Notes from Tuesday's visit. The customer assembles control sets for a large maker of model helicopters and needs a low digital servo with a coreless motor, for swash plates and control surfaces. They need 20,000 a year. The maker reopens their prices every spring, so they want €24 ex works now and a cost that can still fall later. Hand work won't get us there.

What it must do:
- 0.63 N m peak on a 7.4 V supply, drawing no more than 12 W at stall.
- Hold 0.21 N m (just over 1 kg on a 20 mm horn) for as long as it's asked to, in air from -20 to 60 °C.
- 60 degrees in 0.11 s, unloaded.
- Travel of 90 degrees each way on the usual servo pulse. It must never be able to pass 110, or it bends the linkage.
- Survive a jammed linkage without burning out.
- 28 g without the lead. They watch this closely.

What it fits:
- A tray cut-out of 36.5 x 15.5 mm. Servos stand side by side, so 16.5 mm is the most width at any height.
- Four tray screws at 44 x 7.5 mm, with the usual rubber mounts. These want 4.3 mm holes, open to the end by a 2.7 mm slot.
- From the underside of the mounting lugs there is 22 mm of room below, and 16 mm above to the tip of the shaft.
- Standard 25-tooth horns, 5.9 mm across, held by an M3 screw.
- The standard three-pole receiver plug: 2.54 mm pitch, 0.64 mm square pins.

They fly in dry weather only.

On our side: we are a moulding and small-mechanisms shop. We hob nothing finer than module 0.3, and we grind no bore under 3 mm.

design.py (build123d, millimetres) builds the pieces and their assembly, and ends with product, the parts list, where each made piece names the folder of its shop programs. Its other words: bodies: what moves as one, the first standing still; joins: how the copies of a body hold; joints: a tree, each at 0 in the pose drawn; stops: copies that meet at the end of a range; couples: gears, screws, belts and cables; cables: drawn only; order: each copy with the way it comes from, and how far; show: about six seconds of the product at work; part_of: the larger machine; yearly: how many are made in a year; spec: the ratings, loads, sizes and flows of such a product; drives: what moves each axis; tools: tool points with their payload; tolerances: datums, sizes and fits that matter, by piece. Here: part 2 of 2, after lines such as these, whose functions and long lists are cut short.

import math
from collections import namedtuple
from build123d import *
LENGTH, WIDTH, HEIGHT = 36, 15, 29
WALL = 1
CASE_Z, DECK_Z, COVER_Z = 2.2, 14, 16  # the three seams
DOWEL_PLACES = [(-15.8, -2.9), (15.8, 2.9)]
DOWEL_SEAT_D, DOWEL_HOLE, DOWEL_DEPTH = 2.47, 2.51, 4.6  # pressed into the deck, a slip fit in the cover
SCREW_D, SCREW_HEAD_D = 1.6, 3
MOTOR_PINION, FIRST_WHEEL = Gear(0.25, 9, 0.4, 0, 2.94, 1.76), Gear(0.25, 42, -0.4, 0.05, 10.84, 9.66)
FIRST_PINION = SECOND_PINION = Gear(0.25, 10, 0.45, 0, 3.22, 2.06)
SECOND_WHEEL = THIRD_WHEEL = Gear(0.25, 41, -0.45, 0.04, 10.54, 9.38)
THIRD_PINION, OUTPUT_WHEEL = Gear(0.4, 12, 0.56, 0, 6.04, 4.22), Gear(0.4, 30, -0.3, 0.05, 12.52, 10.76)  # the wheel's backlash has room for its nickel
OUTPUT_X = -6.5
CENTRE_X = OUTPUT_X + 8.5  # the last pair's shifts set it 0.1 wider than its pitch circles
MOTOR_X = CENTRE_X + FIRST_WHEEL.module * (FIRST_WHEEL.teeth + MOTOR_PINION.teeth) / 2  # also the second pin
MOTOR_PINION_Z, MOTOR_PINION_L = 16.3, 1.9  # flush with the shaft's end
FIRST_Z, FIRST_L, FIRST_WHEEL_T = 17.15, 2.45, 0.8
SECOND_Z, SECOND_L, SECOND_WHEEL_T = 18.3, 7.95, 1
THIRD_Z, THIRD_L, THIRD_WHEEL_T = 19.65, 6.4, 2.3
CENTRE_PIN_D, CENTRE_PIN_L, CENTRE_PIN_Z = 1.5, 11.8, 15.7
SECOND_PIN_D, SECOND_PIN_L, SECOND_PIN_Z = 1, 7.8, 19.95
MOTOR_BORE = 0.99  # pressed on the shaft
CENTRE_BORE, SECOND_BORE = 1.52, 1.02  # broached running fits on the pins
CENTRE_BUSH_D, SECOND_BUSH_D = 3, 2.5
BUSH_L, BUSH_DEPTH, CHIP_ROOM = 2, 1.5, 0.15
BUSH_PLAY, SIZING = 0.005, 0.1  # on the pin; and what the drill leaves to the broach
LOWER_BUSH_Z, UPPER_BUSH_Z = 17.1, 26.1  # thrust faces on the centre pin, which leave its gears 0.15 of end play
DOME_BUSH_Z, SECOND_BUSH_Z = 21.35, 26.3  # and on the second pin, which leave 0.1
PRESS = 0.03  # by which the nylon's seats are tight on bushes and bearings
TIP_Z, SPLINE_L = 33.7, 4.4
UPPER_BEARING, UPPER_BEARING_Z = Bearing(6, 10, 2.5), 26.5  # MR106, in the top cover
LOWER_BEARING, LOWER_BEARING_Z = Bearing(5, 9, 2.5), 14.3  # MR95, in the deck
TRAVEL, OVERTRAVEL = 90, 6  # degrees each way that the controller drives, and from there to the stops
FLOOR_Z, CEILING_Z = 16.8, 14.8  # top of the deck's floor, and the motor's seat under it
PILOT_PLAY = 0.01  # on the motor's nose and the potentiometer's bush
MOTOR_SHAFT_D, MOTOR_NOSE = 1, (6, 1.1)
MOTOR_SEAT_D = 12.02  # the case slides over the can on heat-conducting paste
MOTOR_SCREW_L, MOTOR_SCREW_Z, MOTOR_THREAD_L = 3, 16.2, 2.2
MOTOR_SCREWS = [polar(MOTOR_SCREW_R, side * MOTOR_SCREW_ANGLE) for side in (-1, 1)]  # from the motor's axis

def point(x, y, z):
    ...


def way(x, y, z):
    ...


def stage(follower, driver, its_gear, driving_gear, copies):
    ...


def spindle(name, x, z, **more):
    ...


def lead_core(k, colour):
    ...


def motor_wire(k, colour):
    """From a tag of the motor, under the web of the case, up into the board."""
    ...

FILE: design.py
def put(copies, side, travel):
    return {"put": copies, "from": side, "travel": travel}


def held(at, d, size, **more):
    """A round feature that is held closer than its process usually is: a point on its axis, its diameter and its band."""
    return {"at": [at[0], at[1] + d / 2, at[2]], "size": size, **more}


def seats(dowel_d, dowel_z, centre_z, others, milled=()):
    """The seats of deck or top cover, placed from the centre pin's seat and a dowel's hole."""
    centre, dowels = (CENTRE_X, 0, centre_z), [(x, y, dowel_z) for x, y in DOWEL_PLACES]
    features = [held(centre, CENTRE_BUSH_D - PRESS, REAMED), *(held(at, d, REAMED, position=SEAT_POSITION) for at, d in [*((at, dowel_d) for at in dowels), *others])]
    features += [held(at, d, MILLED, position=SEAT_POSITION) for at, d in milled]
    return {"datums": [[0, -WIDTH / 2 + WALL / 2, COVER_Z], features[0]["at"], features[1]["at"]], "features": features}


UP, DOWN = way(0, 0, 1), way(0, 0, -1)
STALL_TORQUE = 0.63  # N m
BLACK = "#303236 plastic"
NYLON = "PA6-GF30"
MOTOR = "coreless DC motor 12 x 13, 7.4 V, 20000 rpm, 4.4 ohm, 5.3 mN m at 1.6 A, winding to 125 C"
POTENTIOMETER = "servo potentiometer 10 mm, 5k linear, 220 degrees, flatted shaft 1.5, board pins"
PLUG = "JR servo power and signal plug, 3 poles at 2.54 mm, supply 7.4 V DC 3 A, gilt crimp contacts"
GEAR_STEEL = "stainless steel 420"
OUTPUT_STEEL = "case-hardening steel 16MnCr5"  # nickel plated; hard teeth on a tough shaft with a soft thread
GEAR_HRC, OUTPUT_HRC = 50, 58
GREASE = "synthetic gear grease with PTFE, NLGI 2, -40 to 120 C, friction 0.1 or less: 0.15 g on teeth, pins and key"
SEAT_POSITION, REAMED, MILLED, BROACHED = 0.03, [0, 0.012], [0, 0.02], [-0.01, 0.015]  # zone for the shafts' seats, and bands on seats and on the gears' bores

product = {
    "name": "Mini digital coreless servo",
    "yearly": 20000,
    "part_of": "radio-controlled model or robot",
    "pieces": {
        "Middle case": {"folder": "middle_case", "material": "aluminium 6063-T6", "finish": "#b3b088 anodised aluminium"},
        "Gear deck": {"folder": "gear_deck", "material": NYLON, "finish": BLACK},
        "Top cover": {"folder": "top_cover", "material": NYLON, "finish": BLACK},
        "Bottom cover": {"folder": "bottom_cover", "material": NYLON, "finish": BLACK},
        "Output gear": {"folder": "output_gear", "material": OUTPUT_STEEL, "finish": "nickel"},
        "Third gear": {"folder": "third_gear", "material": GEAR_STEEL, "finish": "steel"},
        "Second gear": {"folder": "second_gear", "material": GEAR_STEEL, "finish": "steel"},
        "First gear": {"folder": "first_gear", "material": GEAR_STEEL, "finish": "steel"},
        "Motor pinion": {"folder": "motor_pinion", "material": "brass C360", "finish": "brass"},
        "Centre bush": {"folder": "centre_bush", "material": "brass C360", "finish": "brass"},
        "Second bush": {"folder": "second_bush", "material": "brass C360", "finish": "brass"},
        "Drive key": {"folder": "drive_key", "material": "PA6", "finish": "white plastic"},
        "Control board": {"folder": "control_board", "material": "FR4", "finish": "green plastic"},
        "Grommet": {"folder": "grommet", "material": "rubber NBR", "finish": "black rubber"},
        "Insulating pad": {"folder": "insulating_pad", "material": "foam", "finish": "dark grey foam"},
        "Label": {"folder": "label", "material": "PET", "finish": "#17756b plastic"},
        "Seal sticker": {"folder": "seal_sticker", "material": "PET", "finish": "#2fb562 plastic"},
        "Case screw": {"bought": "TAPPING 1.6x22", "finish": "blackened steel"},
        "Motor screw": {"bought": "ISO7045 M1.6x3", "finish": "zinc steel"},
        "Dowel": {"bought": "ISO2338 2.5x6", "finish": "ground steel"},
        "Centre pin": {"bought": "needle roller 1.5 x 11.8, DIN 5402", "material": "hardened steel, 60 HRC", "finish": "ground steel", "grams": 0.16},
        "Second pin": {"bought": "needle roller 1 x 7.8, DIN 5402", "material": "hardened steel, 60 HRC", "finish": "ground steel", "grams": 0.05},
        "Upper bearing inner": {"bought": "ball bearing MR106, 6 x 10 x 2.5", "material": "bearing steel", "finish": "steel", "grams": 0.2},
        "Upper bearing outer": {"bought": "ball bearing MR106, 6 x 10 x 2.5", "material": "bearing steel", "finish": "steel", "grams": 0.35},
        "Lower bearing inner": {"bought": "ball bearing MR95, 5 x 9 x 2.5", "material": "bearing steel", "finish": "steel", "grams": 0.17},
        "Lower bearing outer": {"bought": "ball bearing MR95, 5 x 9 x 2.5", "material": "bearing steel", "finish": "steel", "grams": 0.33},
        "Motor can": {"bought": MOTOR, "material": "steel, nickel plated", "finish": "nickel", "grams": 7,
                      "threads": [{"male": False, "d": SCREW_D, "pitch": 0.35, "from": [x, y, 0], "to": [x, y, -MOTOR_THREAD_L]} for x, y in MOTOR_SCREWS]},
        "Motor rotor": {"bought": MOTOR, "material": "copper and steel", "finish": "copper", "grams": 1},
        "Potentiometer body": {"bought": POTENTIOMETER, "material": "plastic", "finish": "#24508c plastic", "grams": 0.7},
        "Potentiometer shaft": {"bought": POTENTIOMETER, "material": "stainless steel", "finish": "steel", "grams": 0.1},
        "Plug housing": {"bought": PLUG, "material": "PBT", "finish": BLACK, "grams": 0.2},
        "Plug socket": {"bought": PLUG, "material": "phosphor bronze", "finish": "gold", "grams": 0.07},
    },
    "bodies": {
        "case": ["Middle case-1"],
        "output": ["Output gear-1", "Upper bearing inner-1", "Lower bearing inner-1", "Drive key-1", "Potentiometer shaft-1"],
        "third gear": ["Third gear-1"],
        "second gear": ["Second gear-1"],
        "first gear": ["First gear-1"],
        "motor": ["Motor rotor-1", "Motor pinion-1"],
    },
    # Pins and key are shut in (the key's ribs only take out play), and the bearings' inner rings are slip fits: these have no join
    "joins": [
        ["Motor pinion-1", "Motor rotor-1", "press"],
        *([copy, "Gear deck-1", "press"] for copy in ("Lower bearing outer-1", "Centre bush-1", "Second bush-1", "Dowel-1", "Dowel-2")),
        *([copy, "Top cover-1", "press"] for copy in ("Upper bearing outer-1", "Centre bush-2", "Second bush-2")),
        ["Potentiometer body-1", "Gear deck-1", "glue"],
        ["Potentiometer body-1", "Control board-1", "solder"],
        ["Insulating pad-1", "Bottom cover-1", "glue"],
        ["Label-1", "Top cover-1", "glue"],
        ["Seal sticker-1", "Middle case-1", "glue"],
        ["Seal sticker-1", "Bottom cover-1", "glue"],
    ],
    # A mesh's centres stray 0.045 at worst: 0.015 by the seats, 0.005 by each bush and 0.01 by each gear, which is roll-tested to that.
    # Play on the pins (0.04 at most) and the nylon's swelling (0.02) only open it. No mesh binds at -0.045, and each has a contact ratio over 1 at +0.105.
    # A moulding alone doesn't hold this, so the seats are cut after moulding
    "tolerances": {
        "Gear deck": seats(DOWEL_SEAT_D, COVER_Z - WALL, FLOOR_Z - WALL, [
            ((OUTPUT_X, 0, LOWER_BEARING_Z + WALL), LOWER_BEARING.outside - PRESS),
            ((MOTOR_X, 0, DOME_BUSH_Z - WALL), SECOND_BUSH_D - PRESS)],
            milled=[((MOTOR_X, 0, CEILING_Z + MOTOR_NOSE[1] / 2), MOTOR_NOSE[0] + PILOT_PLAY)]),
        "Top cover": seats(DOWEL_HOLE, COVER_Z + 2 * WALL, UPPER_BUSH_Z + WALL, [
            ((OUTPUT_X, 0, UPPER_BEARING_Z + WALL), UPPER_BEARING.outside - PRESS),
            ((MOTOR_X, 0, SECOND_BUSH_Z + WALL), SECOND_BUSH_D - PRESS)]),
        "Middle case": {"features": [held((MOTOR_X, 0, DECK_Z - 5), MOTOR_SEAT_D, "H7")]},
        "Motor pinion": {"features": [held((0, 0, MOTOR_PINION_L / 2), MOTOR_BORE, [-0.004, 0.004])]},
        "First gear": {"features": [held((0, 0, FIRST_L / 2), CENTRE_BORE, BROACHED)]},
        "Second gear": {"features": [held((0, 0, SECOND_L - 1), SECOND_BORE, BROACHED)]},
        "Third gear": {"features": [held((0, 0, THIRD_L / 2), CENTRE_BORE, BROACHED)]},
        "Centre bush": {"features": [held((0, 0, BUSH_DEPTH / 2), CENTRE_PIN_D + BUSH_PLAY, [-0.004, 0.004])]},
        "Second bush": {"features": [held((0, 0, BUSH_DEPTH / 2), SECOND_PIN_D + BUSH_PLAY, [-0.004, 0.004])]},
    },
    "joints": [
        spindle("output", OUTPUT_X, UPPER_BEARING_Z, range=[-TRAVEL, TRAVEL]),
        spindle("third gear", CENTRE_X, THIRD_Z + THIRD_L / 2),
        spindle("second gear", MOTOR_X, SECOND_Z + SECOND_L / 2),
        spindle("first gear", CENTRE_X, FIRST_Z + FIRST_L / 2),
        spindle("motor", MOTOR_X, CEILING_Z),
    ],
    "stops": [{"joint": "output", "at": side * (TRAVEL + OVERTRAVEL), "between": ["Output gear-1", "Top cover-1"]} for side in (-1, 1)],
    "couples": [
        stage("third gear", "output", THIRD_PINION, OUTPUT_WHEEL, ["Third gear-1", "Output gear-1"]),
        stage("second gear", "third gear", SECOND_PINION, THIRD_WHEEL, ["Second gear-1", "Third gear-1"]),
        stage("first gear", "second gear", FIRST_PINION, SECOND_WHEEL, ["First gear-1", "Second gear-1"]),
        stage("motor", "first gear", MOTOR_PINION, FIRST_WHEEL, ["Motor pinion-1", "First gear-1"]),
    ],
    # Stall: 5.3 mN m x 196 x 0.68 (greased, friction up to 0.17) is 0.71 N m. Speed: 20000 rpm / 196, less losses, is 0.11 s for 60 degrees.
    # Rated: 0.45 A gives 1.2 W in the hot winding; at 40 K/W through the paste and the case it reaches 110 C in air of 60 C.
    "drives": [{"joint": "output", "by": ["Motor can-1", "Motor rotor-1"], "rated": 0.21, "peak": STALL_TORQUE, "speed": 545, "brake": False}],
    "tools": [{"on": "Output gear-1", "at": point(OUTPUT_X, 0, TIP_Z), "payload_kg": 1}],  # the load hangs on the user's 20 mm horn (0.2 N m); with none fitted the point lies on the spline
    # Rails: VBAT, 6 to 7.4 V from the receiver (8.4 V at most), 1.6 A at stall, on the red and black cores (26 AWG) to J1; it also feeds the gate driver U3.
    #        +3V3, 3.3 V and 10 mA from the regulator U2, for the controller U1 and the potentiometer.
    # Signal: pulses of 1 to 2 ms on the white core, through J1 to U1. Potentiometer: its three pins in J3, the wiper to the ADC of U1.
    # Motor: H-bridge Q1 to Q4 (drive, reverse or short-circuit braking), through J2 and two wires. The shunt R7 and the comparator of U1 cut each pulse at 1.8 A,
    #        also in a reversal. From the shunt and its own temperature sensor U1 reckons the winding's heat, and falls back to 0.45 A after 1.5 s of stall.
    # There is no holding brake, fan or stop button: the drive stops when the supply is taken away. The controller's program is not part of the design.
    "cables": [
        *(lead_core(k, colour) for k, colour in ((-1, "black"), (0, "#d8322a"), (1, "white"))),
        *(motor_wire(k, colour) for k, colour in enumerate(("red", "blue"))),
    ],
    # Wires are not pieces: the grommet is threaded on the lead, and lead and motor wires are soldered to the board, before the board goes in; the motor's
    # tags and the potentiometer's pins are then soldered in the open, from below. The motor's screws take thread locker, its can takes paste, and the
    # gears are greased before the top cover goes on
    "order": [
        {"group": "motor", "steps": [{"put": ["Motor can-1", "Motor rotor-1"]}, put(["Motor pinion-1"], UP, 5)]},
        {"group": "deck", "steps": [
            {"put": ["Gear deck-1"]},
            put(["Centre bush-1", "Second bush-1", "Dowel-1", "Dowel-2"], UP, 8),
            put(["Lower bearing inner-1", "Lower bearing outer-1"], UP, 8),
            put(["Potentiometer body-1", "Potentiometer shaft-1"], DOWN, 20),
            put(["First gear-1"], way(0, 1, 0), 15),
            put(["Centre pin-1", "Second pin-1"], UP, 15),
            put(["@motor"], DOWN, 16),
            put(["Motor screw-1", "Motor screw-2"], UP, 10),
        ]},
        {"group": "top", "steps": [
            {"put": ["Top cover-1"]},
            put(["Centre bush-2", "Second bush-2"], DOWN, 15),
            put(["Upper bearing inner-1", "Upper bearing outer-1"], DOWN, 15),
        ]},
        {"group": "bottom", "steps": [{"put": ["Bottom cover-1"]}, put(["Insulating pad-1"], UP, 8)]},
        {"put": ["Middle case-1"]},
        put(["@deck"], UP, 16),
        put(["Second gear-1"], UP, 12),
        put(["Drive key-1"], UP, 10),
        put(["Output gear-1"], UP, 14),
        put(["Third gear-1"], UP, 16),
        put(["@top"], UP, 20),
        put(["Control board-1"], DOWN, 8),
        put(["Grommet-1"], DOWN, 8),
        put(["@bottom"], DOWN, 10),
        put([f"Case screw-{k}" for k in range(1, 5)], DOWN, 25),
        put(["Label-1"], UP, 8),
        put(["Seal sticker-1"], [1, 0, 0], 10),
        put(["Plug housing-1", "Plug socket-1", "Plug socket-2", "Plug socket-3"], [0, 0, 1], 10),  # the lead comes with its plug crimped on
    ],
    "show": [
        {"move": {"output": 45}, "seconds": 1},
        {"move": {"output": -45}, "seconds": 1.2},
        {"move": {"output": 85}, "seconds": 1.4},
        {"move": {"output": -85}, "seconds": 1.6},
        {"move": {"output": 0}, "seconds": 1},
    ],
    "spec": {
        "grams": 28, "volts": 7.4, "celsius": [-20, 60],
        "watts": 12,  # at stall
        "grease": GREASE,
        "mates": [["Output gear-1", "M3"]],
        "loads": [{"joint": "output", "newton_metres": STALL_TORQUE}],
    },
}
